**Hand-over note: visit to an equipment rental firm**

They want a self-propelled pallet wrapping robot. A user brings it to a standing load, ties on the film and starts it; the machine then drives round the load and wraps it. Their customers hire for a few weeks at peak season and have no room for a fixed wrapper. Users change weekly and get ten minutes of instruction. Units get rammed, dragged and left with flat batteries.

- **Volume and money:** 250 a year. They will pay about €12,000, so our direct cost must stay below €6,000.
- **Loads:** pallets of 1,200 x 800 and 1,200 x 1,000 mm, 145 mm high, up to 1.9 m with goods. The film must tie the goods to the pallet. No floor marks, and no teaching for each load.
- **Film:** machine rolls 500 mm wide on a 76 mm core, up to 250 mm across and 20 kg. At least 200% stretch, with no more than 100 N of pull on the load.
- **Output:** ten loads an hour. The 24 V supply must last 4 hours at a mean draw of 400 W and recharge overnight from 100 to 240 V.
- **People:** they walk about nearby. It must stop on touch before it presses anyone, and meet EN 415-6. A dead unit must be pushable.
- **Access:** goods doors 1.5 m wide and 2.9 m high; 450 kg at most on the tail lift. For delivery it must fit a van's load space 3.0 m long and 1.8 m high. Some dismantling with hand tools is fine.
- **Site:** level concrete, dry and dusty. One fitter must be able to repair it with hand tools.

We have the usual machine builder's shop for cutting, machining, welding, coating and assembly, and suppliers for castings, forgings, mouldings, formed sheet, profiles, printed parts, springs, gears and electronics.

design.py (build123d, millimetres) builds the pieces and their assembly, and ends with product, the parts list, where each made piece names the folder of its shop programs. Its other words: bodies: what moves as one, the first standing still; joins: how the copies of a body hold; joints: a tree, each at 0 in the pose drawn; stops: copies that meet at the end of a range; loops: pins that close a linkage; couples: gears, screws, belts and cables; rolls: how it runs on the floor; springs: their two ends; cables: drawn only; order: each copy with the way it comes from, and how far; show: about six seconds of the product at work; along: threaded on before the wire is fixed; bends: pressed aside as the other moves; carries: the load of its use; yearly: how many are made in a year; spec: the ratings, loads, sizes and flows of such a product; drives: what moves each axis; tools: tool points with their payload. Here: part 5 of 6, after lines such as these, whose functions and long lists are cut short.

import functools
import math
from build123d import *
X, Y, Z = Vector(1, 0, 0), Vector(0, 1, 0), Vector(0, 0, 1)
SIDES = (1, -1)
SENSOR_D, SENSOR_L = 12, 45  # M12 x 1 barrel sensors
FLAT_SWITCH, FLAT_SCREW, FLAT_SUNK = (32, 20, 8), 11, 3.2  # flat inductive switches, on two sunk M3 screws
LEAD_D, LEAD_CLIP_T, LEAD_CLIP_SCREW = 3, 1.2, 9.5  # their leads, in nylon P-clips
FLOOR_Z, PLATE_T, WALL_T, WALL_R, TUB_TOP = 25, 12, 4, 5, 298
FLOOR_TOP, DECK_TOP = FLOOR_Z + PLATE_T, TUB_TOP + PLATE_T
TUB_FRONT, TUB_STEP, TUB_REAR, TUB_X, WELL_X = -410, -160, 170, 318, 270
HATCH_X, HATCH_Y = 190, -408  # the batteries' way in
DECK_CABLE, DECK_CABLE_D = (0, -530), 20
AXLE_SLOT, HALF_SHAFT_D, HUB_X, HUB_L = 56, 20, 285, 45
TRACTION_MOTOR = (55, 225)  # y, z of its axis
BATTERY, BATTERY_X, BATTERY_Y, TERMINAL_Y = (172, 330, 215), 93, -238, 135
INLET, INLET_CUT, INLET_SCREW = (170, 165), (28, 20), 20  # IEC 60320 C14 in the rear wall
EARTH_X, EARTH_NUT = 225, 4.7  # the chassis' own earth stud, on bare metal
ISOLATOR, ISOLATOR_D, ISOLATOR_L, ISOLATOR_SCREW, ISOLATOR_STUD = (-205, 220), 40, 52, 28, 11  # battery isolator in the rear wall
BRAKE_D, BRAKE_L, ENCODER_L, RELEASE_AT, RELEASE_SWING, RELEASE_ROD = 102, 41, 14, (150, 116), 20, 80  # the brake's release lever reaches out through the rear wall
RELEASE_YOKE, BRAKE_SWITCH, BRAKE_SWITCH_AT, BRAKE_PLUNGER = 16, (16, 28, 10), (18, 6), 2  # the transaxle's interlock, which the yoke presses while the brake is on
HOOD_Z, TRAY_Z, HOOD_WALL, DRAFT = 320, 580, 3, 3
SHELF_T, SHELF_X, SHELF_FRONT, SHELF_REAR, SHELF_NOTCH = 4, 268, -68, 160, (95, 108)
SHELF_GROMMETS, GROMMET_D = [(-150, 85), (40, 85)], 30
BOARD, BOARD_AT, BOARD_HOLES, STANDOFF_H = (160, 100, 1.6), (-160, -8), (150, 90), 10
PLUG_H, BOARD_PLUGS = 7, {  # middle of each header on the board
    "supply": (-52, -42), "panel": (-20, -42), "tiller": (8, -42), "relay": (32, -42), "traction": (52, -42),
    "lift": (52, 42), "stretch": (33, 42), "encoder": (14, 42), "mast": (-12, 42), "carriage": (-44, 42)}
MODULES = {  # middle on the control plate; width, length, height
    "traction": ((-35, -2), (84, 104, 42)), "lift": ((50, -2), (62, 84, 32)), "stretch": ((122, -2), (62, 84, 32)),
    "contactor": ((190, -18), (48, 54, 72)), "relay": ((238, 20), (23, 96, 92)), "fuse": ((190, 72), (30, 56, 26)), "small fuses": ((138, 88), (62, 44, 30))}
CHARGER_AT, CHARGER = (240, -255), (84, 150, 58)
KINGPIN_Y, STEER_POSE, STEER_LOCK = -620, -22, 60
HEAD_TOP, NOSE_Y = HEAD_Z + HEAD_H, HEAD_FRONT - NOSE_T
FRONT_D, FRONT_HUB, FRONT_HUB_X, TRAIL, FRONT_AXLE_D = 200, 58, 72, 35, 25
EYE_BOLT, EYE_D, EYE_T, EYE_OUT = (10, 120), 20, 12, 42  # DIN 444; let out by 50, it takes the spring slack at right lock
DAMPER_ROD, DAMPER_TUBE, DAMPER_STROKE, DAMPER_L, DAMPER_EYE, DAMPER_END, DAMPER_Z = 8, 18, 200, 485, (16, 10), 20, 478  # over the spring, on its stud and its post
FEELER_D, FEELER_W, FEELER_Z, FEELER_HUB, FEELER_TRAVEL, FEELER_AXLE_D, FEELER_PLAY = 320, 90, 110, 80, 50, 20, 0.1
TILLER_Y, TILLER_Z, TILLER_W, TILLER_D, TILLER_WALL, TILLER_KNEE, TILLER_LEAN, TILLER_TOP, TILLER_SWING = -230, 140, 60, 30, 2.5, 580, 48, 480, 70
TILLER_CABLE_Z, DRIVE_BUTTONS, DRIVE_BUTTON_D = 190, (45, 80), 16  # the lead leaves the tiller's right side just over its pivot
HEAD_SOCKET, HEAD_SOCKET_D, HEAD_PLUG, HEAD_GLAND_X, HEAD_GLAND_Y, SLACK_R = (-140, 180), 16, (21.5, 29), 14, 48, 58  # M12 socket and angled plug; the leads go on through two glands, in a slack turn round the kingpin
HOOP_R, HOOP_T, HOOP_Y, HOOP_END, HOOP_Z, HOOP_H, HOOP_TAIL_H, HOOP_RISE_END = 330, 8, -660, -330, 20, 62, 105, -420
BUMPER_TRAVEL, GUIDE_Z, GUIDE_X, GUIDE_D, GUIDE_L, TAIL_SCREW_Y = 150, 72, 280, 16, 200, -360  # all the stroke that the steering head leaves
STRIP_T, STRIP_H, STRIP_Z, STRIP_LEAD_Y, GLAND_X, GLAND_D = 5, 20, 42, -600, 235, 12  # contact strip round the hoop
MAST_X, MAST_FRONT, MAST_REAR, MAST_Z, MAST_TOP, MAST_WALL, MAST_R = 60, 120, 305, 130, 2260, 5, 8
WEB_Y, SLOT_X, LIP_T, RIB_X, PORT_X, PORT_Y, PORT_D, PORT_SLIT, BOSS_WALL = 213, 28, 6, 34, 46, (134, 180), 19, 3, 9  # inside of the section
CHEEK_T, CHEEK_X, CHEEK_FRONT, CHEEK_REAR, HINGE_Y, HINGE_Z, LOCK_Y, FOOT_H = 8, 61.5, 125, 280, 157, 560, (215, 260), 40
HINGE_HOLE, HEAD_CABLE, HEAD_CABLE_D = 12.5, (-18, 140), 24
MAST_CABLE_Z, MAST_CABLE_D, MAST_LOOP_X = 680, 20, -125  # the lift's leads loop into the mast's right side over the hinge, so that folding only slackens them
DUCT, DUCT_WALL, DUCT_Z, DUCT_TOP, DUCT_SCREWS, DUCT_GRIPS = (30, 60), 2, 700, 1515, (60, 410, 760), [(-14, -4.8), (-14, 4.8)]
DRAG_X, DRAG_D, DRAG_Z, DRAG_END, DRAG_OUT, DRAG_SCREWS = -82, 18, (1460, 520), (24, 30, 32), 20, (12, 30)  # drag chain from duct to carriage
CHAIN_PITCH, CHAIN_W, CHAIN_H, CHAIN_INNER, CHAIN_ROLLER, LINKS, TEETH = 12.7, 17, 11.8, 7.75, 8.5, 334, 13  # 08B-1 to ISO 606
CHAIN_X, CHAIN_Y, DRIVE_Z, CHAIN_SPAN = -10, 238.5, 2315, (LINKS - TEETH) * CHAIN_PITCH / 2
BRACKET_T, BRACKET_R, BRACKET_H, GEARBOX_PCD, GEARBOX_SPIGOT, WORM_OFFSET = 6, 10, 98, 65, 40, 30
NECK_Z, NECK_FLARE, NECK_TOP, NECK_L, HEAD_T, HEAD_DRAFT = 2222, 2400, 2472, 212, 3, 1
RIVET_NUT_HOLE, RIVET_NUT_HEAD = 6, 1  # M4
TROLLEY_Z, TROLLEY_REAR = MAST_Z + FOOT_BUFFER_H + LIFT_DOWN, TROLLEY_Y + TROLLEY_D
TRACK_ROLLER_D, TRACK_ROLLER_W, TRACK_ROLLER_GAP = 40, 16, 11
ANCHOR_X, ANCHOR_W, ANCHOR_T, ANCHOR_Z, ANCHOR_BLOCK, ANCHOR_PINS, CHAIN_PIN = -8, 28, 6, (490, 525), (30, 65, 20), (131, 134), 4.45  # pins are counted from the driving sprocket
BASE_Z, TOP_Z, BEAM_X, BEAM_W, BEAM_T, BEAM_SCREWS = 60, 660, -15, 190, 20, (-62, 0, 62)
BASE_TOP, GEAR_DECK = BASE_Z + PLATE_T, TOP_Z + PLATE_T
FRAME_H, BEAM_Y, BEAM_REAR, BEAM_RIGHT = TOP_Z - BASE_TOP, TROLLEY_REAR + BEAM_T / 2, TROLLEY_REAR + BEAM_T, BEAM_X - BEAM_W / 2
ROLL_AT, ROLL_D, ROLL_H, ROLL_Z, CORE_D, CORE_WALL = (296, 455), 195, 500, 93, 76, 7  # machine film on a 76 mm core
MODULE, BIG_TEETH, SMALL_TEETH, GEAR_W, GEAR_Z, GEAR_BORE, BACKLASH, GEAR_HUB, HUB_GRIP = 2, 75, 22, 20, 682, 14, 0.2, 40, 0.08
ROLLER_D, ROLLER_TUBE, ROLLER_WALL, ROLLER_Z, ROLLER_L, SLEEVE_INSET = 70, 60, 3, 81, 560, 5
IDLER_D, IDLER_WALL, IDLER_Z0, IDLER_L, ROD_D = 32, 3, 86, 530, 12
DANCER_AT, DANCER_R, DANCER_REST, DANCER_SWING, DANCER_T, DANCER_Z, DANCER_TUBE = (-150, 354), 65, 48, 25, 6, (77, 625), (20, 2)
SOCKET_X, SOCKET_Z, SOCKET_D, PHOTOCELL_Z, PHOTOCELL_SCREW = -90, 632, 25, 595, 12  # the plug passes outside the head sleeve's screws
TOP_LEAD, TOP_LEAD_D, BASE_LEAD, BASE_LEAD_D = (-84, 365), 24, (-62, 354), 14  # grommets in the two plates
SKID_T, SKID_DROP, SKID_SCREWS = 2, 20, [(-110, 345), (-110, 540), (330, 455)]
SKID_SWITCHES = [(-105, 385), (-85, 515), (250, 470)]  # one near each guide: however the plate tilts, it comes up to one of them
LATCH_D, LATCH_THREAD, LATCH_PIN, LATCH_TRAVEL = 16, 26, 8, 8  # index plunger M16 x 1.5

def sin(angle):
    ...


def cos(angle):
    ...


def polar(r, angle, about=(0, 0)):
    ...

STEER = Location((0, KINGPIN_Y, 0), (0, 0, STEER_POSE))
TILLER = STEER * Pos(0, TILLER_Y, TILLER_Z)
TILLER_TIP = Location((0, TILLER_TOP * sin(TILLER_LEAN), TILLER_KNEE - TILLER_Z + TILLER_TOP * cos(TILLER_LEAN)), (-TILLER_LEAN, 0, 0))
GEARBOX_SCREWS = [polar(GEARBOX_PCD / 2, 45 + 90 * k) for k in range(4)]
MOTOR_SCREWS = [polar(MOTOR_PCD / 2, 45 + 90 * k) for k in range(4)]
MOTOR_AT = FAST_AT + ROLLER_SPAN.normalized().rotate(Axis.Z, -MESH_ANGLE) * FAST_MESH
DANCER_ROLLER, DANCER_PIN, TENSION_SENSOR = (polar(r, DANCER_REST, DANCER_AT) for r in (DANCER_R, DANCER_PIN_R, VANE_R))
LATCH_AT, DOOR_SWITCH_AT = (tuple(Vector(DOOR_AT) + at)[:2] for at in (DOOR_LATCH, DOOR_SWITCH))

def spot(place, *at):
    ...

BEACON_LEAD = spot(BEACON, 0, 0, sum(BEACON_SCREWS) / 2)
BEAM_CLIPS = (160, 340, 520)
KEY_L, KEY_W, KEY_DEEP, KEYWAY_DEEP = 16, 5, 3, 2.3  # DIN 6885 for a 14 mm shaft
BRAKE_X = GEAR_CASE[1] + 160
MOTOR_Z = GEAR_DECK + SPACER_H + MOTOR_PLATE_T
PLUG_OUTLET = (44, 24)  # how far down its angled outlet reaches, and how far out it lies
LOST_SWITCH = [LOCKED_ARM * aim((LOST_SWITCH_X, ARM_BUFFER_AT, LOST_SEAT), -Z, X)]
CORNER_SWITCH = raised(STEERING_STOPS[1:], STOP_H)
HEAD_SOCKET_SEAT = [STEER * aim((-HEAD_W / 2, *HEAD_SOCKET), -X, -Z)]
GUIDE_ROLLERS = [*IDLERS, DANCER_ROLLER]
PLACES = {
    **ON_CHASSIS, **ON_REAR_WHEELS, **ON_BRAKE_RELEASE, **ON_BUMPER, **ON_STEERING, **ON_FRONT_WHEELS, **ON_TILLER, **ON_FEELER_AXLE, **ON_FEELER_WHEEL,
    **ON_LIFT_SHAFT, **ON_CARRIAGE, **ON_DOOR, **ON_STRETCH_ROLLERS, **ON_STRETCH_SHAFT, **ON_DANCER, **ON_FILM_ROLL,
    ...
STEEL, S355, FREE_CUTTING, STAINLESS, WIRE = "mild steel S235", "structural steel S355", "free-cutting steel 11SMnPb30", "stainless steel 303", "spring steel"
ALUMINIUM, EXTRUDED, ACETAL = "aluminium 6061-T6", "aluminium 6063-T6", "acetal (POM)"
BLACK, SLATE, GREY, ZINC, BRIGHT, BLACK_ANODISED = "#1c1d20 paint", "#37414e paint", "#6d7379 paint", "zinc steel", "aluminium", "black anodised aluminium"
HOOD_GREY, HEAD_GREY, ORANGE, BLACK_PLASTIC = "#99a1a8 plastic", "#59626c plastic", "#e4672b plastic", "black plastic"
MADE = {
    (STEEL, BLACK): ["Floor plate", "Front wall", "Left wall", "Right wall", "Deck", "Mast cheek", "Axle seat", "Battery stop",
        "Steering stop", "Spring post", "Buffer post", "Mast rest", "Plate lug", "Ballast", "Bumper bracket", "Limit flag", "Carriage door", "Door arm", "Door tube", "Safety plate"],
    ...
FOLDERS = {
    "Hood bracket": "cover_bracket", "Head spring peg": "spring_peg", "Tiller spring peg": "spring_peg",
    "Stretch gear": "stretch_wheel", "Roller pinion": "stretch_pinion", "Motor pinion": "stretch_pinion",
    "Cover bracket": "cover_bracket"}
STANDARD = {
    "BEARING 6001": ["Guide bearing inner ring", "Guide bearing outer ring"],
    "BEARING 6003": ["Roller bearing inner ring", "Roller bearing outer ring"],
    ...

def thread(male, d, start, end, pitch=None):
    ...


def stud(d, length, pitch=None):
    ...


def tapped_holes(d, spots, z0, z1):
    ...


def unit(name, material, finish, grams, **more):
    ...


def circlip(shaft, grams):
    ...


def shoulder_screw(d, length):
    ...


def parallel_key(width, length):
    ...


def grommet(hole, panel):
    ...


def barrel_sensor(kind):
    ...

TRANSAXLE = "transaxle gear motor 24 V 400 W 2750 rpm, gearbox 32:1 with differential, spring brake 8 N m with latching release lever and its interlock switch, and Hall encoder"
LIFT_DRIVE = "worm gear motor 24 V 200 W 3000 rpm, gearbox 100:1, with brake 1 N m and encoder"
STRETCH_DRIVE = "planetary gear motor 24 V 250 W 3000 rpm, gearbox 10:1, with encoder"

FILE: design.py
REAR_WHEEL, FRONT_WHEEL = "drive wheel 300 x 70, solid rubber on a spoked rim, bore 20 with keyway", "rubber wheel 200 x 50 on a six-rib nylon centre, roller bearing, bore 20"
FEELER_WHEEL, TRACK_ROLLER = "guide wheel 320 x 90, polyurethane foam on a nylon centre, seats for 6004", "track roller 40 x 16 on an M10 stud, polyamide tread, sealed ball bearing"
IDLER_SPROCKET, BEACON_UNIT = "idler sprocket 08B-1, 13 teeth, with sealed ball bearing, bore 12", "LED beacon with beeper 24 V 3 W on a wall bracket"
STOP_BUTTON, START_BUTTON, RESET_BUTTON, KEY_SWITCH = (f"{kind}, M22 stem for panels to 10 mm, 24 V 6 A" for kind in (
    "emergency stop button, 40 mm head, 2 NC", "flush push button, 1 NO", "flush push button, blue, 2 NO", "key switch, 1 NO"))
DOOR_LATCH_UNIT, DRAG_CHAIN = "index plunger M16x1.5, pin 8, travel 8, no rest position", "end link of a drag chain 20 x 18, bend radius 48"
DAMPER_UNIT = f"hydraulic damper with eyes {DAMPER_ROD}/{DAMPER_TUBE}, stroke {DAMPER_STROKE}, length {DAMPER_L}, no gas force, 3 N s/mm in compression, free in extension"
PLANNED_THREADS = {"Floor plate": tapped_holes(8, [(0, BATTERY_Y)], 0, PLATE_T), "Top plate": {"threads": [thread(False, SENSOR_D, (*at, 0), (*at, PLATE_T), 1) for at in (TENSION_SENSOR, DOOR_SWITCH_AT)]}}
PANEL_STEM = stud(22, 16, 1.5)

BOUGHT = [
    (["Transaxle case"], unit(TRANSAXLE, "aluminium", "aluminium", 7200)),
    (["Traction motor"], unit(TRANSAXLE, "steel", "black paint", 5200)),
    (["Traction brake and encoder"], unit(TRANSAXLE, "steel", "zinc steel", 1600)),
    (["Brake release switch"], unit(TRANSAXLE, "PA6", BLACK_PLASTIC, 8)),
    (["Brake release yoke"], unit(TRANSAXLE, "steel", "zinc steel", 40, threads=[thread(False, 8, (0, 24, 0), (0, 10, 0))])),
    (["Brake release knob"], unit("ball knob DIN 319 C32, M8, black", "bakelite", BLACK_PLASTIC, 22.5, **tapped_holes(8, [(0, 0)], 0, 14.5))),
    (["Half shaft"], unit(TRANSAXLE, "steel", "bright steel", 880, **tapped_holes(8, [(0, 0)], HUB_L - 1, HUB_L - 24))),
    (["Rear rim"], unit(REAR_WHEEL, "aluminium", "aluminium", 2200)),
    (["Rear tyre"], unit(REAR_WHEEL, "rubber", "black rubber", 1700)),
    (["Front wheel centre"], unit(FRONT_WHEEL, "PA6", "#3a3d41 plastic", 420)),
    (["Front tyre"], unit(FRONT_WHEEL, "rubber", "black rubber", 850)),
    (["Feeler wheel centre"], unit(FEELER_WHEEL, "PA6", BLACK_PLASTIC, 750)),
    (["Feeler tyre"], unit(FEELER_WHEEL, "rubber", "black rubber", 1900)),
    (["Lift gearbox"], unit(LIFT_DRIVE, "aluminium", "aluminium", 1400, **tapped_holes(6, GEARBOX_SCREWS, 0, -14))),

    (["Lift motor"], unit(LIFT_DRIVE, "steel", "black paint", 2700)),
    (["Lift shaft"], unit(LIFT_DRIVE, "steel", "bright steel", 200)),
    (["Stretch motor"], unit(STRETCH_DRIVE, "steel", "black paint", 3000, **tapped_holes(5, MOTOR_SCREWS, 0, 12))),
    (["Stretch motor shaft"], unit(STRETCH_DRIVE, "steel", "bright steel", 100, **tapped_holes(5, [(0, 0)], GEAR_Z + 0.5 - MOTOR_Z, GEAR_Z + 14 - MOTOR_Z))),
    (["Chain"], unit(f"roller chain 08B-1, simplex, {LINKS + ANCHOR_PINS[0] - ANCHOR_PINS[1]} pitches with two connecting links", "steel", "grey steel", 2960)),
    (["Drive sprocket"], unit("sprocket 08B-1, 13 teeth, bore 20, keyway 6", "steel C45", "blackened steel", 220, threads=[thread(False, 6, (0, 18.5, 14), (0, 10, 14))])),
    (["Idler sprocket"], unit(IDLER_SPROCKET, "steel C45", "blackened steel", 130)),
    (["Idler sprocket bearing"], unit(IDLER_SPROCKET, "steel", "bright steel", 20)),
    (["Track roller stud"], unit(TRACK_ROLLER, "steel", "zinc steel", 60, **stud(10, 20))),
    (["Track roller"], unit(TRACK_ROLLER, "PA6", "white plastic", 30)),
    (["Kingpin bearing outer ring"], unit("deep groove ball bearing 6206-2RS, 30 x 62 x 16", "bearing steel 100Cr6", "bright steel", 140)),
    (["Kingpin bearing inner ring"], unit("deep groove ball bearing 6206-2RS, 30 x 62 x 16", "bearing steel 100Cr6", "bright steel", 60)),
    (["Tiller bush"], unit("flanged plain bush 16 x 18 x 12, flange 24, plastic", ACETAL, "grey plastic", 1.2)),
    (["Dancer bush"], unit("flanged plain bush 12 x 14 x 9, flange 20, plastic", ACETAL, "grey plastic", 0.8)),
    (["Door bush"], unit("flanged plain bush 25 x 28 x 16.5, flange 35, plastic", ACETAL, "grey plastic", 3.7)),
    (["Damper tube"], unit(DAMPER_UNIT, "steel", "black paint", 165)),
    (["Damper rod"], unit(DAMPER_UNIT, "steel", "chrome", 115)),
    (["Spring eye bolt"], unit("eye bolt DIN 444 LB M10 x 120, threaded to the eye, 8.8, zinc steel", "steel", ZINC, 75, threads=[thread(True, EYE_BOLT[0], (0, 0, -EYE_D / 2 - 2), (0, 0, -EYE_BOLT[1]))])),
    (["Roller wave washer"], unit("wave spring washer for a 35 mm bearing seat, 34.6 x 29 x 0.4, 60 N", WIRE, "bright steel", 0.9, flexible=True)),
    (["Front wheel circlip", "Feeler circlip"], circlip(20, 1.3)),
    (["Idler circlip", "Pivot circlip", "Dancer circlip"], circlip(ROD_D, 0.5)),
    (["Wheel key"], parallel_key(6, 32)),
    (["Sprocket key"], parallel_key(6, 20)),
    (["Gear key", "Pinion key"], parallel_key(KEY_W, KEY_L)),
    (["Wheel washer"], unit("heavy shaft end washer 8.4 x 30 x 5, zinc steel", "steel", ZINC, 26)),
    (["Lever washer"], unit("large or penny washer ISO7093 M10, 30 x 2.5, zinc steel", "steel", ZINC, 12)),
    (["Control plate washer", "Spacer washer"], unit("heavy washer DIN 7349 M6, 17 x 3, zinc steel", "steel", ZINC, 4.6)),
    (["Pad shim"], unit("shim ring 13 x 19 x 1, steel, DIN 988", "steel", "bright steel", 1.2)),
    (["Stop bar shim"], unit("shim ring 7 x 13 x 1, steel, DIN 988", "steel", "bright steel", 0.7)),
    (["Sleeve washer"], unit("rubber washer 9 x 16 x 2", "rubber EPDM", "black rubber", 0.4)),
    (["Gear washer", "Pinion washer"], unit("large or penny washer M5, 20 x 1.2, zinc steel", "steel", ZINC, 3)),
    (["Hood inner washer", "Hood outer washer", "Cover inner washer", "Cover outer washer"], unit("rubber washer 6.4 x 18 x 2", "rubber EPDM", "black rubber", 0.6)),
    (["Panel gasket", "Panel inner gasket"], unit("rubber gasket for 22 mm panel devices, 32 x 2.5", "rubber EPDM", "black rubber", 1)),
    (["Bumper guide"], shoulder_screw(GUIDE_D, GUIDE_L)),
    (["Damper post screw", "Damper stud screw"], shoulder_screw(8, 12)),
    (["Bumper tail screw"], shoulder_screw(10, 16)),
    (["Safety plate guide"], shoulder_screw(8, SKID_DROP)),
    (["Dancer spring pin"], shoulder_screw(8, 20)),
    (["Dancer anchor"], shoulder_screw(8, 30)),
    (["Dancer stop"], shoulder_screw(8, 40)),
    (["Sleeve rivet nut", "Cap rivet nut", "Duct rivet nut"], unit("blind rivet nut M4, flat head, sheet 0.5-3, steel", ZINC, ZINC, 1.4, **tapped_holes(4, [(0, 0)], RIVET_NUT_HEAD, -10))),
    (["Sleeve collar"], unit("flanged compression limiter M6, 9 x 6, flange 14", "steel", ZINC, 2.5)),
    (["Hoop collar"], unit("flanged compression limiter M6, 9 x 8, flange 14", "steel", ZINC, 3)),
    (["Door latch body"], unit(DOOR_LATCH_UNIT, ZINC, ZINC, 35, **stud(LATCH_D, LATCH_THREAD, 1.5))),
    (["Door latch pin"], unit(DOOR_LATCH_UNIT, "steel", BLACK_PLASTIC, 35)),
    (["Door washer"], unit("polyamide washer 26 x 44 x 3", "PA6", "white plastic", 3.4)),
    (["Duct cap"], unit("ribbed plug for rectangular tube 60 x 30, with a cable grip for two of 9 mm", "PA6", BLACK_PLASTIC, 18)),
    (["Drag chain fixed end", "Drag chain moving end"], unit(DRAG_CHAIN, "PA6", BLACK_PLASTIC, 15)),
    (["Lead clip"], unit("nylon P-clip 3 mm, 10 wide, M4, black", "PA6", BLACK_PLASTIC, 0.5)),
    (["Feeler handle"], unit("tapered handle 30 x 100, M8x15 stud", "PA6", BLACK_PLASTIC, 55, **stud(8, 15))),
    (["Earth terminal"], unit("ring terminal M5 for 1.5 mm2", "copper", "tin", 0.5)),
    (["Feeler knob"], unit("star knob 40, M8x20 stud, DIN 6336", "PA6", BLACK_PLASTIC, 24, **stud(8, 20))),
    (["Tiller plug"], unit("ribbed plug for rectangular tube 60 x 30", "LDPE", BLACK_PLASTIC, 12)),
    (["Foot buffer"], unit("rubber buffer 25 x 10, M8 stud", "rubber", "black rubber", 18, **stud(8, 12))),
    (["Lift buffer"], unit("rubber buffer 25 x 30, M8 stud", "rubber", "black rubber", 30, **stud(8, 12))),
    (["Steering buffer"], unit("rubber buffer 40 x 40, M8 stud", "rubber", "black rubber", 80, **stud(8, 12))),
    (["Deck grommet"], grommet(DECK_CABLE_D, PLATE_T)),
    (["Top plate grommet"], grommet(TOP_LEAD_D, PLATE_T)),
    (["Bottom plate grommet"], grommet(BASE_LEAD_D, PLATE_T)),
    (["Control plate grommet"], grommet(GROMMET_D, SHELF_T)),
    (["Mast grommet"], grommet(MAST_CABLE_D, BOSS_WALL)),
    (["Bracket grommet"], grommet(HEAD_CABLE_D, BRACKET_T)),
    (["Board standoff"], unit("hexagon standoff M3 x 10, male and female", "brass", "nickel", 2, threads=[thread(True, 3, (0, 0, 0), (0, 0, -5)), thread(False, 3, (0, 0, 10), (0, 0, 3))])),
    (["Battery"], unit("sealed lead-acid battery 12 V 100 Ah, M8 terminals", "ABS", "#3b3f44 plastic", 31000)),
    (["Charger"], unit("battery charger 100 to 240 V, 24 V 10 A, fused, double insulated, with drive inhibit contact", "aluminium", "aluminium", 1100)),
    (["Mains inlet"], unit("IEC C14 inlet, screw flange, insulated terminals", "PA6", BLACK_PLASTIC, 14)),
    (["Traction driver"], unit("DC motor driver 24 V 70 A with brake output, ramps and an inhibit input for each direction", "aluminium", BLACK_ANODISED, 520)),
    (["Motor driver"], unit("DC motor driver 24 V 30 A with brake output, ramps and an inhibit input for each direction", "aluminium", BLACK_ANODISED, 230)),
    (["Contactor"], unit("DC contactor 24 V 100 A, coil with suppressor", "PA6", BLACK_PLASTIC, 380)),
    (["Safety relay"], unit("safety relay 24 V, two channels, with reset and hold-to-run override", "PC", "yellow plastic", 190)),
    (["Main fuse"], unit("strip fuse 50 A in a covered holder", "PA6", BLACK_PLASTIC, 60)),
    (["Branch fuses"], unit("blade fuses 5, 15, 25 and 25 A in a covered four-way holder", "PA6", BLACK_PLASTIC, 80)),
    (["Battery isolator"], unit("battery isolator switch 24 V 150 A with removable key, M8 terminals", "PA6", "#c0281e plastic", 140)),
    (["Touch panel"], unit("7 inch touch panel 24 V 6 W, RS485, for a 22 mm hole", "PC", BLACK_PLASTIC, 480, **PANEL_STEM)),
    (["Emergency stop button"], unit(STOP_BUTTON, "PA6", "#d8452a plastic", 45, **PANEL_STEM)),
    (["Start button"], unit(START_BUTTON, "PA6", "green plastic", 20, **PANEL_STEM)),
    (["Reset button"], unit(RESET_BUTTON, "PA6", "blue plastic", 20, **PANEL_STEM)),
    (["Key switch"], unit(KEY_SWITCH, "zinc", "chrome", 60, **PANEL_STEM)),
    (["Panel nut"], unit("ring nut M22 x 1.5 for panel devices", "PA6", BLACK_PLASTIC, 3, threads=[thread(False, 22, (0, 0, 0), (0, 0, 6), 1.5)])),
    *(([f"{name} contact block"], unit(device, "PA6", "grey plastic", 24)) for name, device in (("Stop", STOP_BUTTON), ("Start", START_BUTTON), ("Reset", RESET_BUTTON), ("Key", KEY_SWITCH))),
    (["Drive button"], unit("push button M16 x 1, IP65, 24 V 2 A", STAINLESS, "stainless steel", 14, **stud(DRIVE_BUTTON_D, 16, 1))),
    (["Bumper contact strip"], unit("pressure-sensitive safety strip 20 x 5, 1700 long, four-wire, 24 V, trips at 25 N", "rubber EPDM", "black rubber", 210)),
    (["Safety plate switch"], unit("flat inductive safety switch 32 x 20 x 8, 8 mm range, NC, 24 V, for series wiring", STAINLESS, "stainless steel", 25)),
    (["Corner switch"], unit("flat inductive switch 32 x 20 x 8, 4 mm range, NC, 24 V", STAINLESS, "stainless steel", 25)),
    (["Lost load switch"], unit("flat inductive switch 32 x 20 x 8, 8 mm range, NC, 24 V", STAINLESS, "stainless steel", 25)),
    (["Head socket"], unit("screw-in M12 sensor socket with hexagon and M16 x 1.5 spigot, 4 poles of 4 A", "brass", "nickel", 21, threads=[thread(True, HEAD_SOCKET_D, (0, 0, 0), (0, 0, -15), 1.5), thread(False, 12, (0, 0, 4), (0, 0, -5), 1)])),
    (["Head plug"], unit("angled M12 sensor plug with screw ring and cable grip, 4 poles of 4 A", "PA6", BLACK_PLASTIC, 23, threads=[thread(True, 12, (0, 0, 4), (0, 0, -4.5), 1)])),
    (["Door switch"], barrel_sensor("inductive safety switch, 4 mm range, NO")),
    (["Tiller switch"], barrel_sensor("inductive switch, 8 mm range")),
    (["Limit switch"], barrel_sensor("inductive switch, 4 mm range")),
    (["Film tension sensor"], barrel_sensor("analogue inductive sensor, 0 to 10 V")),
    (["Photocell"], unit("diffuse photocell 24 V, 2 m range", "ABS", BLACK_PLASTIC, 25)),
    (["Carriage socket"], unit("keyed round socket M25, 2 poles of 40 A and 12 of 3 A", "brass", "nickel", 80, threads=[thread(True, SOCKET_D, (0, 0, 0), (0, 0, -BEAM_T), 1.5), thread(True, SOCKET_D, (0, 0, 18), (0, 0, 5), 1)])),
    (["Carriage plug"], unit("keyed angled plug, 2 poles of 40 A and 12 of 3 A, with screw lock and cable grip", "PA6", BLACK_PLASTIC, 80, threads=[thread(False, SOCKET_D, (0, 0, 0), (0, 0, 12), 1)])),
    (["Beacon base"], unit(BEACON_UNIT, "ABS", "#3c444d plastic", 150, threads=[thread(False, 60, (-56, 0, 26), (-56, 0, 18), 2)])),
    (["Beacon lens"], unit(BEACON_UNIT, "PC", "#3f8f6b plastic", 70, threads=[thread(True, 60, (-56, 0, 26), (-56, 0, 19), 2)])),
    (["Film"], unit("machine stretch film 500 mm on a 76 mm core", "LDPE", "#eef0f2 plastic", 10800, prop=True)),
    (["Film core"], unit("machine stretch film 500 mm on a 76 mm core", "card", "brown card", 700, prop=True))]


def copies(*names):
    """All copies of these pieces; a name with its number stands for itself."""
    return [copy for name in names for copy in ([f"{name}-{k + 1}" for k in range(len(PLACES[name]))] if name in PLACES else [name])]


def share(names, k, bodies=2):
    """The copies that fall to the kth of several like bodies."""
    return [copy for name in names for copy in copies(name)[k::bodies]]


def xyz(vector):
    return [round(v, 4) for v in vector]


def place_of(copy):
    name, number = copy.rsplit("-", 1)
    return PLACES[name][int(number) - 1]


def axis_of(copy):
    return place_of(copy).z_axis.direction


def joined(how, base, *names):
    return [[copy, copies(base)[0], how] for copy in copies(*names)]


def paired(how, names, bases):
    """Joins each copy to its base, taking the bases in turn."""
    seats = copies(*bases)
    return [[copy, seats[k % len(seats)], how] for name in names for k, copy in enumerate(copies(name))]


def joint(name, kind, base, copy, axis=None, **more):
    """A joint that moves the body of the same name, at that copy's origin and along its axis."""
    return {"name": name, "type": kind, "on": base, "moves": name, "at": xyz(place_of(copy).position), "axis": xyz(axis or axis_of(copy)), **more}


def stops(name, *ends):
    return [{"joint": name, "at": at, "between": [a, b]} for at, a, b in ends]


def spring(copy, first, second, ends, wire=0):
    """A hook bears on its pin half a wire inside the spring's end."""
    inset = (ends[1] - ends[0]).normalized() * wire / 2
    return {"copy": copy, "from": [first, xyz(ends[0] + inset)], "to": [second, xyz(ends[1] - inset)]}


def put(*names, way=1, travel=120):
    """One step a copy; each comes along its own axis (way = 1 or -1) unless a direction is given."""
    return [{"put": [copy], "from": xyz(way if isinstance(way, Vector) else axis_of(copy) * way), "travel": travel} for copy in copies(*names)]


def together(names, way=Z, travel=120):
    return [{"put": copies(*names), "from": xyz(way), "travel": travel}]


def group(name, steps, way=Z, travel=400):
    return [{"group": name, "steps": steps}, {"put": ["@" + name], "from": xyz(way), "travel": travel}]


def brackets(name):
    """Each bracket gets its nut before it is set down."""
    return [step for copy, nut in zip(copies(name), copies(name + " nut")) for step in group(copy.lower(), put(copy, nut), travel=120)]


def bearing(name, k, way):
    return together([f"{name} bearing inner ring-{k}", f"{name} bearing outer ring-{k}"], way, 700)


def guide_roller(k, axle, lower_clip, upper_clip):
    return [*put(f"Guide roller-{k}"), *bearing("Guide", k, -Z), *put(axle, travel=700), *bearing("Guide", k + len(GUIDE_ROLLERS), Z), *put(lower_clip, way=-Z), *put(upper_clip)]


STEER_X = STEER.x_axis.direction

JOINS = [
    *joined("weld", "Floor plate", "Front wall", "Left wall", "Right wall", "Mast cheek", "Axle seat", "Battery stop"),  # MAG fillets
    *joined("weld", "Front wall", "Deck", "Left wall", "Right wall"),
    *paired("weld", ["Mast cheek"], ["Left wall", "Right wall"]),
    *joined("weld", "Deck", "Steering stop", "Spring post", "Buffer post", "Mast rest"),
    *([lug, "Left wall-1" if place_of(lug).position.X > 0 else "Right wall-1", "weld"] for lug in copies("Plate lug")),
    *paired("weld", ["Door arm"], ["Door tube"]), *paired("weld", ["Door arm"], ["Carriage door"]),
    *paired("press", ["Door bush"], ["Door arm"]),
    *joined("press", "Top plate", "Door stop"),
    *joined("glue", "Bumper hoop", "Bumper contact strip"),  # on its adhesive back
    *joined("weld", "Steering head", "Nose plate", "Kingpin", "Front axle", "Feeler arm", "Head spring peg"),
    *joined("weld", "Nose plate", "Tiller lug", "Tiller rest"),
    *joined("glue", "Tiller rest", "Tiller pad"),
    *joined("glue", "Mast rest", "Mast pad"),
    *joined("weld", "Tiller stop", "Tiller lug"),
    *joined("weld", "Feeler arm", "Feeler boss"),
    *joined("weld", "Steering lever", "Lever stud", "Lever dog"),
    *joined("weld", "Tiller", "Tiller sleeve", "Tiller grip", "Tiller spring peg"),
    *joined("weld", "Dancer tube", "Dancer arm"),
    *paired("weld", ["Lower journal", "Upper journal"], ["Roller tube"]),  # in a jig that holds both bearing seats in line
    *paired("glue", ["Roller sleeve"], ["Roller tube"]),
    *joined("press", "Kingpin housing", "Kingpin bearing outer ring-1"),
    *joined("press", "Feeler wheel centre", "Feeler bearing outer ring"),
    *paired("press", ["Guide bearing outer ring"], ["Guide roller"]),
    *paired("press", ["Roller bearing inner ring"], ["Lower journal", "Upper journal"]),  # the k6 seats of pressed inner rings are drawn at nominal size
    *joined("press", "Tiller sleeve", "Tiller bush"),
    *paired("press", ["Dancer bush"], ["Dancer arm"]),
    *joined("press", "Tiller", "Tiller plug"),
    *joined("press", "Tension fork", "Idler pin"),
    *joined("press", "Control plate", "Control plate nut"),  # clinched: the sheet flows into a groove of the shank, which is drawn plain
    *paired("press", ["Hood bracket nut"], ["Hood bracket"]),
    *paired("press", ["Cover bracket nut"], ["Cover bracket"]),
    *([nut, f"Bumper bracket-{k // 2 + 1}", "press"] for k, nut in enumerate(copies("Hoop nut"))),
    *joined("press", "Cable duct", "Duct cap"),
    *joined("press", "Stretch gear", "Gear hub"),  # knurled
    *joined("crimp", "Head sleeve", "Sleeve rivet nut"),  # rivet nuts are drawn without the bulge that setting gives them
    *joined("crimp", "Head cap", "Cap rivet nut"),
    *joined("crimp", "Cable duct", "Duct rivet nut"),
    *joined("press", "Trolley", "Side pad"),  # the mast's walls keep them in
    *joined("rests", "Floor plate", "Battery"),  # they stand between stops, and the tie rod's bar clamps them down
    ["Film core-1", "Core plug-1", "rests"],
    ["Core plug-2", "Film core-1", "rests"],
    *(join for clip, shaft in (("Front wheel circlip", "Front axle"), ("Feeler circlip", "Feeler axle"),
                               ("Pivot circlip", "Dancer pivot"), ("Dancer circlip", "Dancer axle")) for join in joined("snap", shaft, clip)),
    *paired("snap", ["Idler circlip"], ["Idler axle"]),
    *joined("rests", "Bottom plate", "Roll seat"),
    *joined("rests", "Roll seat", "Drag washer")]

# Each weldment is welded and coated before anything is fitted to it, and the inner rubber washers are stuck on until their screws are in; neither has a step
ORDER = [
    *put("Floor plate", "Axle seat", "Battery stop"), *put("Mast cheek", way=Z), *put("Front wall", "Left wall", "Right wall", "Deck", "Steering stop", "Spring post", "Plate lug"),
    *put("Mast rest", "Mast pad", way=Z), *put("Buffer post", way=-Z), *put("Steering buffer", "Corner switch", "Corner switch screw", "Lost load switch", "Lost load switch screw"), *put("Ballast", "Ballast screw", way=Z),
    *together(["Transaxle case", "Traction motor", "Traction brake and encoder", "Brake release switch", "Brake release yoke", "Half shaft"], travel=500), *put("Transaxle screw", travel=250),
    *put("Brake release rod, thread lock", "Brake release knob", "Battery isolator", "Isolator screw"),
    *put("Mains inlet", "Inlet screw", "Bumper gland", "Deck grommet"), *put("Earth screw", "Earth nut-1", "Earth terminal", "Earth nut-2", travel=30),
    *group("controls", [
        *put("Control plate", "Control plate nut", "Control plate grommet"),
        *put("Traction driver", "Motor driver", "Contactor", "Safety relay", "Main fuse", "Branch fuses", "Module screw, nylon patch", "Board standoff", "Control board", "Board screw")]),
    *put("Control plate washer", "Control plate screw", "Wheel key"),
    *(step for k, s in enumerate(SIDES, 1) for step in together([f"Rear rim-{k}", f"Rear tyre-{k}"], X * s)), *put("Wheel washer", "Wheel screw, thread lock"),
    *group("housing", [*put("Kingpin housing"), *bearing("Kingpin", 1, -Z)]), *put("Housing screw"),
    *group("steering head", [
        *put("Steering head"), *put("Kingpin", "Front axle", travel=400), *put("Nose plate"), *put("Tiller lug", "Tiller stop", "Tiller rest", way=-STEER.y_axis.direction),
        *put("Feeler arm", "Feeler boss", "Head spring peg", way=Z), *put("Tiller pad", "Tiller switch", "Tiller switch nut", "Head socket", "Head gland"),
        *(step for k, s in enumerate(SIDES, 1) for step in together([f"Front wheel centre-{k}", f"Front tyre-{k}"], STEER_X * s)),
        *put("Front wheel washer", "Front wheel circlip")], -Z, 500),
    *put("Kingpin spacer"), *bearing("Kingpin", 2, Z), *put("Kingpin collar"),  # all slide on by hand
    *group("lever", [*put("Steering lever", "Lever stud"), *put("Lever dog", way=-Z)]), *put("Lever washer", "Lever screw, thread lock"),
    *group("spring anchor", [*put("Spring eye bolt"), *put("Eye bolt nut-1", way=-1)], axis_of("Spring eye bolt-1"), 100),
    *put("Steering spring", way=Z), *put("Eye bolt nut-2"),  # hooked on slack at right lock, and drawn tight by this nut
    *together(["Damper tube", "Damper rod"]), *put("Damper post screw", "Damper stud screw"),
    *group("feeler", [
        *group("feeler wheel", [*together(["Feeler wheel centre", "Feeler tyre"]), *bearing("Feeler", 1, -Z), *put("Feeler spacer"), *bearing("Feeler", 2, Z)]),
        *put("Feeler axle", travel=300), *put("Feeler circlip-1", way=-Z)], -Z),
    *put("Feeler circlip-2", "Feeler knob", "Feeler handle"),
    *put("Bumper spring"), *(step for k in (1, 2) for step in group(f"bumper bracket {k}", put(f"Bumper bracket-{k}", f"Hoop nut-{2 * k - 1}", f"Hoop nut-{2 * k}"), -Y, 60)),
    *put("Bumper guide", travel=GUIDE_L + 30), *group("hoop", [*put("Bumper hoop"), *put("Bumper contact strip")], -Z, 150), *put("Hoop collar", "Hoop screw", "Bumper tail screw"),
    *({"put": [nut], "path": [xyz(axis_of(nut) * 40), [-160 * s, 0, 30], [0, 0, 400]]} for nut, s in zip(copies("Bumper guide nut", "Bumper tail nut"), SIDES * 2)),
    *put("Battery tie rod", "Battery", travel=350), *put("Battery bar", "Battery nut", "Charger", "Charger screw"),
    *group("mast", [
        *put("Mast", "Mast grommet"), *put("Cable duct", way=-X), *put("Duct screw", "Duct cap", "Duct rivet nut", "Drag chain fixed end", "Fixed end screw"),
        *group("foot", [
            *put("Mast foot", "Foot buffer", "Jack screw, nylon patch", "Jack collar nut, thread lock"),
            *group("tensioner", [*put("Tension fork"), *together(["Idler sprocket", "Idler sprocket bearing"]), *put("Idler pin")])], -Z),
        *put("Foot screw"),
        *group("trolley", [
            *put("Trolley", "Pad shim", "Side pad", "Anchor block", "Chain anchor", "Anchor screw, thread lock"),
            *(step for k, copy in enumerate(copies("Track roller"), 1) for step in together([copy, f"Track roller stud-{k}"], axis_of(copy)))], Z, 2200),
        *put("Motor bracket", "Motor bracket screw, thread lock", "Bracket grommet"), *together(["Lift gearbox", "Lift motor", "Lift shaft"], -Y), *put("Gearbox screw", "Sprocket key"),
        *put("Drive sprocket", way=Y), *put("Sprocket set screw, thread lock"),
        {"put": ["Chain-1"], "in_place": "threaded"},  # both connecting links go in above the trolley, in the mast's open slot
        *put("Limit flag", "Flag screw, thread lock"), *group("top stop", put("Stop bar", "Lift buffer", "Stop bar shim")),
        *put("Head sleeve", travel=400), *put("Sleeve washer", "Sleeve collar", "Sleeve screw", "Sleeve rivet nut"),
        *put("Head cap", travel=250), *put("Cap screw", "Cap rivet nut"), *together(["Beacon base", "Beacon lens"], -X), *put("Beacon screw")], Y),
    *put("Mast shim-1", "Mast shim-3", way=Y), *put("Mast shim-2", "Mast shim-4", way=Z), *put("Hinge washer"), *put("Hinge bolt", travel=200), *put("Hinge nut", "Lock washer", "Lock screw"),
    *brackets("Hood bracket"), *put("Hood bracket screw", "Hood inner washer", way=Z),
    *group("hood", [
        *put("Hood", "Panel gasket", "Stop guard", "Emergency stop button", "Touch panel", "Start button", "Reset button", "Key switch", "Panel inner gasket", "Panel nut"),
        *put("Stop contact block", "Start contact block", "Reset contact block", "Key contact block", way=-1)]),
    *put("Hood outer washer", "Hood screw, nylon patch"),
    *group("tiller", [
        *put("Tiller", "Tiller sleeve"), *put("Tiller grip-1", "Tiller spring peg", way=STEER_X), *put("Tiller grip-2", way=-STEER_X),
        *put("Tiller bush", "Tiller pin", "Tiller gland"), *put("Drive button", "Tiller screw", "Tiller plug")], -STEER.y_axis.direction, 60),
    *put("Tiller bolt", "Tiller nut"), *put("Tiller spring", way=Z, travel=40), *put("Head plug", travel=30),
    *group("beam", [*put("Carriage beam"), *put("Carriage socket", "Drag chain moving end", "Moving end screw", "Photocell", "Photocell screw")], Y),
    *put("Hanger washer", "Hanger screw"), *put("Limit switch", way=-1), *put("Limit switch nut"), *put("Carriage plug", travel=40),
    *(step for k in (3, 4, 5) for step in put(f"Lead clip-{k}", f"Lead clip screw-{k}")),
    *group("frame", [
        *put("Bottom plate", "Frame post", "Frame washer-4", "Lower frame screw-4", "Roll spindle", "Spindle screw", "Bottom plate grommet", "Safety plate switch", "Safety switch screw"),
        *(step for k in (1, 2) for step in put(f"Lead clip-{k}", f"Lead clip screw-{k}")),
        *(step for k in (1, 2) for step in group(f"roller {k}", [
            *put(f"Roller tube-{k}", f"Lower journal-{k}", f"Upper journal-{k}"), *put(f"Roller sleeve-{k}", travel=700), *bearing("Roller", k, -Z), *bearing("Roller", k + 2, Z)])),
        *group("dancer", [
            *put("Dancer arm-1", "Dancer tube", "Dancer arm-2", "Dancer bush"), *group("dancer roller", guide_roller(3, "Dancer axle", "Dancer circlip-1", "Dancer circlip-2"), X),
            *put("Dancer screw", "Dancer spring pin"), *put("Dancer pivot", travel=700), *put("Pivot circlip-1", way=-Z), *put("Pivot circlip-2")]),
        *put("Lower rod screw"), *put("Door washer-1", travel=700),
        *group("door", [
            *put("Door arm-1", "Door tube", "Carriage door", "Door arm-2", "Door bush"),
            *group("entry roller", guide_roller(1, "Idler axle-1", "Idler circlip-1", "Idler circlip-3"), -Y),
            *group("middle roller", guide_roller(2, "Idler axle-2", "Idler circlip-2", "Idler circlip-4"), -Y),
            *put("Idler screw"), *group("latch", [*together(["Door latch body", "Door latch pin"]), *put("Door latch nut", way=Z)], -Z, 60)], Z, 700),
        *put("Door washer-2")], Y),
    *(step for k in (1, 2, 3) for step in put(f"Frame washer-{k}", f"Lower frame screw-{k}")),
    *put("Roller wave washer"), *group("top plate", [
        *put("Top plate", "Door stop", "Dancer anchor", "Film tension sensor", "Tension sensor nut", "Door switch", "Door switch nut", "Top plate grommet", "Motor spacer"),
        *(step for k in (1, 2, 3) for step in put(f"Spacer washer-{k}", f"Spacer screw-{k}"))]),
    *put("Upper frame screw", "Upper rod screw"), *put("Dancer stop", travel=60), *put("Dancer spring", way=Y, travel=20),
    *brackets("Cover bracket"), *put("Cover bracket screw"), *put("Gear key", travel=10), *group("stretch gear", put("Stretch gear", "Gear hub")), *put("Roller pinion", "Gear washer", "Gear screw, thread lock"),
    *group("stretch drive", [
        *together(["Stretch motor", "Stretch motor shaft"]), *put("Motor plate", way=-Z),
        *put("Stretch motor screw", "Pinion key"), *put("Motor pinion", way=-Z), *put("Pinion washer", "Pinion screw, thread lock")]),
    *(step for k in (4, 5, 6) for step in put(f"Spacer washer-{k}", f"Spacer screw-{k}")),
    *put("Cover inner washer", way=Z), *put("Carriage cover", travel=300), *put("Cover outer washer", "Cover screw, nylon patch"),
    *put("Safety plate", way=-Z), *put("Safety plate guide"), *put("Roll seat", "Drag washer", travel=600),
    *group("roll", [*together(["Film", "Film core"]), *put("Core plug", way=-1)], Z, 600)]


def cable(d, colour, *route):
    """A cable from corner to corner, with bends of four diameters; a name on the way says which body carries the corners after it."""
    body, corners = "chassis", []
    for item in route:
        if isinstance(item, str):
            body = item
        else:
            corners.append((body, Vector(item)))
    legs = [b - a for (_, a), (_, b) in zip(corners, corners[1:])]
    marks = [(*corners[0], legs[0])]
    room = [(0.95 if k in (0, len(legs) - 1) else 0.49) * leg.length for k, leg in enumerate(legs)]
    for k, ((body, at), come, go) in enumerate(zip(corners[1:], legs, legs[1:])):
        lead = min(4 * d * math.tan(math.radians(come.get_angle(go) / 2)) + 1, *room[k:k + 2])
        marks += [(body, at - come.normalized() * lead, come), (body, at + go.normalized() * lead, go)]
    marks.append((*corners[-1], legs[-1]))
    return {"d": d, "finish": f"{colour} rubber", "through": [[body, xyz(at), xyz(way.normalized())] for body, at, way in marks]}


def plumb(at, z):
    """A terminal, and the corner over it."""
    return [at, (at[0], at[1], z)]


def header(name, z):
    x, y = BOARD_PLUGS[name]
    return plumb((BOARD_AT[0] + x, BOARD_AT[1] + y, DECK_TOP + STANDOFF_H + BOARD[2] + PLUG_H), z)


def terminal(name, across, z, along=1):
    """On the top of a module, at its rear end (along = 1) or its front end."""
    (x, y), (_, length, h) = MODULES[name]
    return plumb((x + across, y + along * (length / 2 - 5), DECK_TOP + h), z)


def pole(side, end, z):
    return plumb((side * BATTERY_X, BATTERY_Y + end * TERMINAL_Y, FLOOR_TOP + BATTERY[2] + 10), z)


def charger(across, z):
    return plumb((CHARGER_AT[0] + across, CHARGER_AT[1] + CHARGER[1] / 2 - 5, DECK_TOP + CHARGER[2]), z)


def shelf_hole(k, dx, dy, above, below):
    x, y = SHELF_GROMMETS[k]
    return [(x + dx, y + dy, above), (x + dx, y + dy, below)]


def tail(copy, length):
    """A sensor's lead leaves it straight."""
    return [spot(place_of(copy), 0, 0, -SENSOR_L), spot(place_of(copy), 0, 0, -SENSOR_L - length)]


def behind(copy, depth, length, dy=0):
    return [spot(place_of(copy), 0, dy, -depth), spot(place_of(copy), 0, dy, -depth - length)]


def slack(first, loop, second):
    """Two runs of one cable, with the free loop that hangs between them: a body, a point and a direction for each of its marks."""
    return {**first, "through": [*first["through"], *([body, xyz(at), xyz(Vector(way).normalized())] for body, at, way in loop), *second["through"]]}


def up_the_mast(d, colour, start, hole, dy, out, *inside):
    """Down through the control plate, up behind the hood, and in a loop over the hinge into the mast's grommet."""
    y, z, low = HINGE_Y + dy, MAST_CABLE_Z + out, 262 - out
    return slack(cable(d, colour, *start, *shelf_hole(0, *hole, start[-1][2], low), (-85 - out, y, low), (-85 - out, y, DECK_TOP + 40)),
                 [("chassis", (MAST_LOOP_X - out, y, MAST_CABLE_Z - 55), Z)],
                 cable(d, colour, (-MAST_X - 10, y, z), (inside[0][0], y, z), (inside[0][0], y, z + 100), *inside))


def round_the_kingpin(colour, side, z, *start):
    """Up through a gland of the steering head, in a slack turn round the kingpin, and up through the deck to the board."""
    def mark(body, angle):
        return body, (*polar(SLACK_R, 90 + angle, (0, KINGPIN_Y)), z + angle / 20), (-cos(angle), -sin(angle), 0.05)

    gland, x, top = HEAD_GLAND_X * side, 2.5 * side, 356 - 4 * side
    return slack(cable(4, colour, "steering", *start, *(spot(STEER, *at) for at in ((33 * side, -40, HEAD_SOCKET[1]), (33 * side, 15, HEAD_SOCKET[1]), (gland, HEAD_GLAND_Y, HEAD_SOCKET[1]), (gland, HEAD_GLAND_Y, HEAD_TOP + 25)))),
                 [mark("steering", 25 - 15 * side), mark("steering", 100), mark("chassis", 230), mark("chassis", 310)],
                 cable(4, colour, (x, DECK_CABLE[1] - 2, TUB_TOP - 6), (x, DECK_CABLE[1] - 2, top), (x, HATCH_Y + 20, top), *back(header("tiller", top))))


def socket(dx, dz, y=TOP_LEAD[1]):
    """A pole at the back of the carriage's socket, and the corner behind it."""
    return [(SOCKET_X + dx, BEAM_REAR, SOCKET_Z + dz), (DRAG_X + dx, y, SOCKET_Z + dz)]


def under_cover(dx, dy, z):
    """From the socket up through the top plate's grommet."""
    return [*socket(dx, -dy, TOP_LEAD[1] + dy), (DRAG_X + dx, TOP_LEAD[1] + dy, z)]


def skid_lead(k, end, length):
    x, y = SKID_SWITCHES[k]
    return [(x + end * (FLAT_SWITCH[0] / 2 + reach), y, BASE_Z - CLIPPED) for reach in (0, length)]


def isolator(side, y):
    return [(ISOLATOR[0] + side * ISOLATOR_STUD, at, ISOLATOR[1]) for at in (TUB_REAR - ISOLATOR_L, y)]


def up_the_duct(k):
    """Down through the control plate, up the duct, and over into the drag chain."""
    x, y, _ = spot(place_of("Duct cap-1"), *DUCT_GRIPS[k], 0)
    low, side = x - 9, DRAG_X + 4.6 * SIDES[k]
    return [*shelf_hole(0, 5 * SIDES[k], -4.5, 470, 235), (low, 135, 235), (low, 135, 600), (x, y, DUCT_Z - 10), (x, y, DUCT_TOP + 60), (side, DRAG_Y[0], DUCT_TOP + 60), (side, DRAG_Y[0], DRAG_Z[0] - 5)]


def back(corners):
    return corners[::-1]


DRAG_Y = (HINGE_Y + DUCT[1] / 2 + RIVET_NUT_HEAD + DRAG_OUT, TROLLEY_REAR - DRAG_OUT)
DRAG_LOOP, CLIPPED = DRAG_Z[1] - 120, LEAD_D / 2 + LEAD_CLIP_T
LIFT_TERMINALS = DRIVE_Z + 85

# Rails: 24 V from two 12 V 100 Ah batteries in series, through the 50 A fuse, with the isolator in the return; 35 A while wrapping at full load, up to 100 A for the second of a start.
#   Power rail, behind the contactor, 10 mm2: traction driver (70 A); from there lift and stretch drivers (30 A), each behind a 25 A fuse, 4 mm2. The drivers limit their motors' current.
#   Control rail, behind a 5 A fuse and the key switch, 0.75 mm2: control board (2 A fuse of its own), safety relay, touch panel, sensors and beacon; 1 A.
#     With the key out nothing draws current, and the contactor stays open. The board refuses a cycle below 22 V.
#   5 V, 0.5 A from the board's regulator: microcontroller and the three encoders.
#   Mains, 100 to 240 V, 3 A: inlet to the fused charger only; the inlet's earth goes to a stud on the chassis.
#   Charge, 10 A behind a 15 A fuse, 2.5 mm2. The charger's inhibit contact tells the board to stop travel.
# Traction motor and brake: traction driver. Lift motor (22 A peak) and brake: first motor driver, up the mast's front chamber.
# Stretch motor (13 A, 26 A peak): second motor driver, through a cable of 2 x 4 mm2 and the plug's 40 A poles. The carriage's signals have a 12-core cable of their own, in the same drag chain.
# Encoders, tiller switch, corner switch, lost load switch, drive buttons, start button, and the carriage's limit switches: inputs of the board. Beacon: the board's switched output.
# The leads end at the board in JST plugs that differ wherever their pins do: supply VH of 2 ways; XH of 3 for the drivers, 4 encoder, 5 relay, 6 mast, 7 tiller, 8 carriage and 9 panel
# Stop button, bumper strip, brake release switch, door switch and the safety plate's three switches in series: safety relay, which drops the contactor, so that both brakes close.
#   A contact of its own breaks the traction brake's coil, which then closes within 40 ms. The reset button arms it again.
# Held down, that button overrides bumper and safety plate only: the relay bars forward and down at the drivers, and the board backs away or lifts at a creep.
# Without power, the lever in the rear wall frees the traction brake. While it is latched off its switch holds the chain open, and no drive can start.
# Travel is limited to 35 m/min, and no password lifts this: from there the robot stops before the tiller's lugs reach what the bumper has touched.
# The film's pull can be set to 80 N at most.
# The traction driver starts at 0.5 m/s2, slows at 1.5, and reverses at 12 m/min. The lift comes down its last 150 mm at 2 m/min.
# The corner switch trips beyond 24 degrees of right steer, and so counts the corners; the lost load switch stops the robot, and a break in its lead does the same.
# The safety cores part from the signal cable at the stretch driver; leads that share a terminal or header are drawn to one point
CABLES = [
    cable(7, "black", *pole(1, -1, 295), *back(pole(-1, -1, 295))),
    cable(7, "red", *pole(1, 1, 440), *back(terminal("fuse", 0, 440))),
    cable(7, "red", *terminal("fuse", 0, 415, -1), *back(terminal("contactor", 12, 415, -1))),
    cable(7, "red", *terminal("contactor", -12, 425, -1), *back(terminal("traction", 30, 425))),
    cable(7, "black", *pole(-1, 1, 292), (ISOLATOR[0] - ISOLATOR_STUD, -60, 292), *back(isolator(-1, 30))),
    cable(7, "black", *isolator(1, 70), (-200, -110, ISOLATOR[1]), (-200, -110, 410), *back(terminal("traction", -30, 410))),
    *(cable(7, "black", *terminal(a, 10, 405, -1), *back(terminal(b, -22, 405, -1))) for a, b in (("traction", "lift"), ("lift", "stretch"))),
    cable(7, "red", *terminal("traction", 22, 395, -1), *back(terminal("small fuses", -18, 395))),
    *(cable(4.5, "red", *terminal("small fuses", x, z, -1), *back(terminal(name, -10, z, -1))) for name, x, z in (("lift", -24, 385), ("stretch", -12, 378))),
    *(cable(3, "grey", *terminal("relay", x, z, 0.5), *back(terminal(name, 20, z, 0))) for name, x, z in (("traction", -6, 456), ("lift", 0, 450))),
    cable(4, "grey", *terminal("stretch", 20, 436), *back(terminal("relay", 7, 436, 0))),
    cable(10, "black", *terminal("traction", 8, 445), *shelf_hole(1, 0, -3, 445, TRACTION_MOTOR[1] + 38)),
    cable(5, "grey", *terminal("traction", -4, 380), *shelf_hole(1, 7, 5, 380, 285), (BRAKE_X - 60, TRACTION_MOTOR[0], 296), (BRAKE_X + 12, TRACTION_MOTOR[0], 296), (BRAKE_X + 12, TRACTION_MOTOR[0], TRACTION_MOTOR[1] + BRAKE_D / 2)),

    cable(4, "grey", *header("encoder", 360), *shelf_hole(1, -7, 6, 360, 288), (BRAKE_X + BRAKE_L + 7, TRACTION_MOTOR[0], 288), (BRAKE_X + BRAKE_L + 7, TRACTION_MOTOR[0], TRACTION_MOTOR[1] + 24)),
    cable(3, "grey", *(spot(place_of("Brake release switch-1"), BRAKE_SWITCH[0] / 2 + x, 0, 0) for x in (0, 16)), (192, 122, 280), *back(shelf_hole(1, 0, 8, 462, 280)), *back(terminal("relay", -7, 462, 0.7))),
    up_the_mast(8, "black", terminal("lift", -20, 455), (0, 5), 0, -3, (HEAD_CABLE[0] + 4, HEAD_CABLE[1], 1000), (HEAD_CABLE[0] + 4, HEAD_CABLE[1], LIFT_TERMINALS)),
    up_the_mast(4, "black", header("mast", 372), (7, 6), -2.5, 3.5, (HEAD_CABLE[0] - 4, 133, 1000), (HEAD_CABLE[0] - 4, 133, LIFT_TERMINALS)),
    up_the_mast(4, "black", header("mast", 378), (-7, 6), 2.5, 3.5, (HEAD_CABLE[0] - 5, 140, 1000), (HEAD_CABLE[0] - 5, 140, DRIVE_Z + 30), (-50, 140, NECK_FLARE), BEACON_LEAD + X * 30, BEACON_LEAD - X * RIVET_NUT_HEAD),
    cable(9, "black", *terminal("stretch", -15, 470), *up_the_duct(0)),
    cable(8, "grey", *terminal("stretch", 5, 470), *up_the_duct(1)),
    # The drag chain, with both cables in it, is drawn as a hose
    {"d": DRAG_D, "finish": BLACK_PLASTIC, "through": [
        ["chassis", [DRAG_X, DRAG_Y[0], DRAG_Z[0] - 5], [0, 0, -1]], ["chassis", [DRAG_X, DRAG_Y[0], DRAG_Z[0] - 60], [0, 0, -1]],
        ["lift", [DRAG_X, DRAG_Y[0], DRAG_LOOP + 47], [0, 0, -1]], ["lift", [DRAG_X, sum(DRAG_Y) / 2, DRAG_LOOP], [0, 1, 0]], ["lift", [DRAG_X, DRAG_Y[1], DRAG_LOOP + 47], [0, 0, 1]],
        ["lift", [DRAG_X, DRAG_Y[1], DRAG_Z[1] - 5], [0, 0, 1]]]},
    *(cable(d, colour, "lift", (DRAG_X + x, DRAG_Y[1], DRAG_Z[1] - 5), (DRAG_X + x, DRAG_Y[1], DRAG_Z[1] + 15), *(spot(place_of("Carriage plug-1"), PLUG_OUTLET[0] + z, -x, PLUG_OUTLET[1]) for z in (15, 0)))
      for d, colour, x in ((9, "black", 4.6), (8, "grey", -4.6))),
    cable(5, "grey", *header("carriage", 402), *back(terminal("stretch", -5, 402))),
    *(cable(4.5, colour, "lift", *under_cover(dx, -2.5, MOTOR_Z + 80), (*polar(34, angle, tuple(MOTOR_AT)), MOTOR_Z + 80)) for colour, dx, angle in (("red", 2.5, 242), ("black", -2.5, 228))),
    cable(4, "grey", "lift", *under_cover(0, 3, MOTOR_Z + 157), (*polar(20, 235, tuple(MOTOR_AT)), MOTOR_Z + 157)),
    cable(4, "grey", "lift", *tail("Film tension sensor-1", 24), *back(under_cover(-4.5, 3, DANCER_Z[1] + DANCER_T + 3 + SENSOR_L + 24))),
    cable(4, "grey", "lift", *tail("Door switch-1", 45), (55, 480, MOTOR_Z + 27), (30, 375, MOTOR_Z + 27), *back(under_cover(4.5, 3, MOTOR_Z + 27))),
    cable(LEAD_D, "grey", "lift", (BEAM_RIGHT - 10, BEAM_Y + 9, PHOTOCELL_Z), (BEAM_RIGHT - 10, 362, PHOTOCELL_Z), *back(socket(-7, -7, 362))),
    cable(LEAD_D, "grey", "lift", *skid_lead(2, -1, 90), *back(skid_lead(1, 1, 85))),
    cable(LEAD_D, "grey", "lift", *skid_lead(1, -1, 25), *back(skid_lead(0, -1, 20))),
    cable(LEAD_D, "grey", "lift", *skid_lead(0, 1, 12), (BASE_LEAD[0], 385, BASE_Z - 7), (*BASE_LEAD, BASE_Z - 7), (*BASE_LEAD, BASE_TOP + 20), (BASE_LEAD[0], BEAM_REAR + CLIPPED, BEAM_CLIPS[0] - 25),
          (BASE_LEAD[0], BEAM_REAR + CLIPPED, BEAM_CLIPS[-1] + 25), (DRAG_X, 358, SOCKET_Z - 45), *back(socket(0, -9, 358))),
    *(cable(4, "grey", "lift", *tail(f"Limit switch-{k}", 16), *back(socket(8, dz, 374))) for k, dz in ((1, -2), (2, -7))),
    slack(cable(4, "black", "tiller", spot(TILLER * TILLER_TIP, 0, -3, -DRIVE_BUTTONS[1] - DRIVE_BUTTON_D / 2), spot(TILLER, 0, 28 * sin(TILLER_LEAN), TILLER_KNEE - TILLER_Z + 28 * cos(TILLER_LEAN)),
                *(spot(TILLER, x, 0, z - TILLER_Z) for x, z in ((0, TILLER_KNEE - 28), (0, TILLER_CABLE_Z), (-TILLER_W / 2 - 26, TILLER_CABLE_Z)))),
          [("steering", spot(STEER, -95, -205, 112), STEER.y_axis.direction * 0.8 - Z * 0.6), ("steering", spot(STEER, -88, -168, 102), STEER.y_axis.direction)],
          cable(4, "black", "steering", *(spot(HEAD_SOCKET_SEAT[0], HEAD_PLUG[1] + x, 0, HEAD_PLUG[0] - 2) for x in (16, 0)))),
    round_the_kingpin("black", -1, 246, *behind("Head socket-1", 15, 22)),
    cable(3, "black", "tiller", *(spot(TILLER * TILLER_TIP, 0, -3, -at - s * DRIVE_BUTTON_D / 2) for at, s in zip(DRIVE_BUTTONS, SIDES))),
    round_the_kingpin("grey", 1, 255, *tail("Tiller switch-1", 30)),
    cable(LEAD_D, "grey", *(spot(LOST_SWITCH[0], 0, FLAT_SWITCH[1] / 2 + y, FLAT_SWITCH[2] / 2) for y in (0, 25)), (-70, DECK_CABLE[1] - 10, 280),
          (0, DECK_CABLE[1] + 4, 280), (0, DECK_CABLE[1] + 4, 344), (0, HATCH_Y + 20, 344), *back(header("tiller", 344))),
    cable(LEAD_D, "grey", *(spot(CORNER_SWITCH[0], FLAT_SWITCH[0] / 2 + x, 0, z) for x, z in ((0, FLAT_SWITCH[2] / 2), (10, FLAT_SWITCH[2] / 2), (10, -55))),
          (48, -533, 330), (10, -533, 330), (10, HATCH_Y + 20, 338), *back(header("tiller", 338))),
    cable(4, "grey", "bumper", (HOOP_R, STRIP_LEAD_Y, STRIP_Z), (GLAND_X - 10, STRIP_LEAD_Y, STRIP_Z),
          "chassis", (GLAND_X - 25, STRIP_LEAD_Y + 80, STRIP_Z + 10), (GLAND_X, TUB_FRONT - 50, GUIDE_Z), (GLAND_X, -190, GUIDE_Z), (GLAND_X, -130, 200), (215, -110, 290), (215, -110, 466), *back(terminal("relay", 4, 466, -1))),
    cable(7, "black", (INLET[0], TUB_REAR - 20, INLET[1]), (INLET[0], TUB_REAR - 50, INLET[1]), (225, 80, 270), (235, -115, 270), (235, -115, 430), *back(charger(25, 430))),
    cable(3, "green", (INLET[0] + 8, TUB_REAR - 20, INLET[1]), (INLET[0] + 8, TUB_REAR - 36, INLET[1]), (EARTH_X - 25, TUB_REAR - 36, INLET[1]), (EARTH_X - 25, TUB_REAR - WALL_T - EARTH_NUT - 0.5, INLET[1]),
          (EARTH_X - 5, TUB_REAR - WALL_T - EARTH_NUT - 0.5, INLET[1])),
    cable(7, "red", *terminal("fuse", -9, 405, -1), *back(terminal("small fuses", 18, 405))),
    cable(5, "red", *charger(-10, 432), *back(terminal("small fuses", 24, 432, -1))),
    cable(5, "black", *charger(5, 440), *back(terminal("traction", -20, 440, -1))),
    cable(4, "grey", *charger(-25, 400), *back(header("relay", 400))),
    cable(3, "red", *terminal("small fuses", 12, TRAY_Z - 86.5, -1), *back(behind("Key contact block-1", 32, 40, 8))),
    cable(3, "red", *behind("Key contact block-1", 32, 40, -8), *back(header("supply", TRAY_Z - 86.5))),
    cable(3, "black", *terminal("traction", -38, 385), *back(header("supply", 385))),
    cable(5, "grey", *header("relay", 450), *back(terminal("relay", -5, 450))),
    cable(4, "grey", *terminal("relay", 5, 428), *back(terminal("contactor", 0, 428))),
    *(cable(4, "grey", *header(name, 376 + 8 * k), *back(terminal(name, -12 - 14 * (k > 0), 376 + 8 * k))) for k, name in enumerate(("traction", "lift", "stretch"))),
    cable(5, "grey", *behind("Touch panel-1", 20, 62), *back(header("panel", TRAY_Z - 80))),
    cable(4, "grey", *behind("Start contact block-1", 32, 40), *back(header("panel", TRAY_Z - 86.5))),
    cable(4, "grey", *behind("Reset contact block-1", 32, 46), *back(terminal("relay", -4, TRAY_Z - 92.5, -1))),
    cable(5, "grey", *behind("Stop contact block-1", 32, 40), *back(terminal("relay", 0, 480)))]

LIFT_RATIO = TEETH * CHAIN_PITCH / 360  # millimetres of lift a degree
WHEEL_SPEED, LIFT_SPEED, STRETCH_SPEED = 85 * 6, 30 * 6, 300 * 6


def turned(length, d):
    return round(360 * length / math.pi / d)


def travelled(distance):
    return {"roll": distance, "left front wheel": turned(distance, FRONT_D), "right front wheel": turned(distance, FRONT_D)}


def wrapped(film, height):
    """So much stretched film has been paid out along the load, and the carriage stands at that height."""
    return {"lift drive": round(height / LIFT_RATIO), "feeler wheel": turned(film, FEELER_D), "stretch motor": -turned(film, ROLLER_D),
            "film roll": -turned(film * SMALL_TEETH / BIG_TEETH, ROLL_D), "entry roller": -turned(film * SMALL_TEETH / BIG_TEETH, IDLER_D),
            "middle roller": -turned(film, IDLER_D), "dancer roller": -turned(film, IDLER_D),
            **{f"track roller {k}": turned(height, TRACK_ROLLER_D) * (1 if k < 3 else -1) for k in range(1, 5)}}


product = {
    "name": "Self-propelled pallet wrapping robot",
    "yearly": 250,
    "pieces": {
        **{name: {"folder": FOLDERS.get(name, name.lower().replace(" ", "_")), "material": material, "finish": finish, **PLANNED_THREADS.get(name, {})}
           for (material, finish), names in MADE.items() for name in names},
        **{name: {"bought": standard} for standard, names in STANDARD.items() for name in names},
        **{name: entry for names, entry in BOUGHT for name in names}},
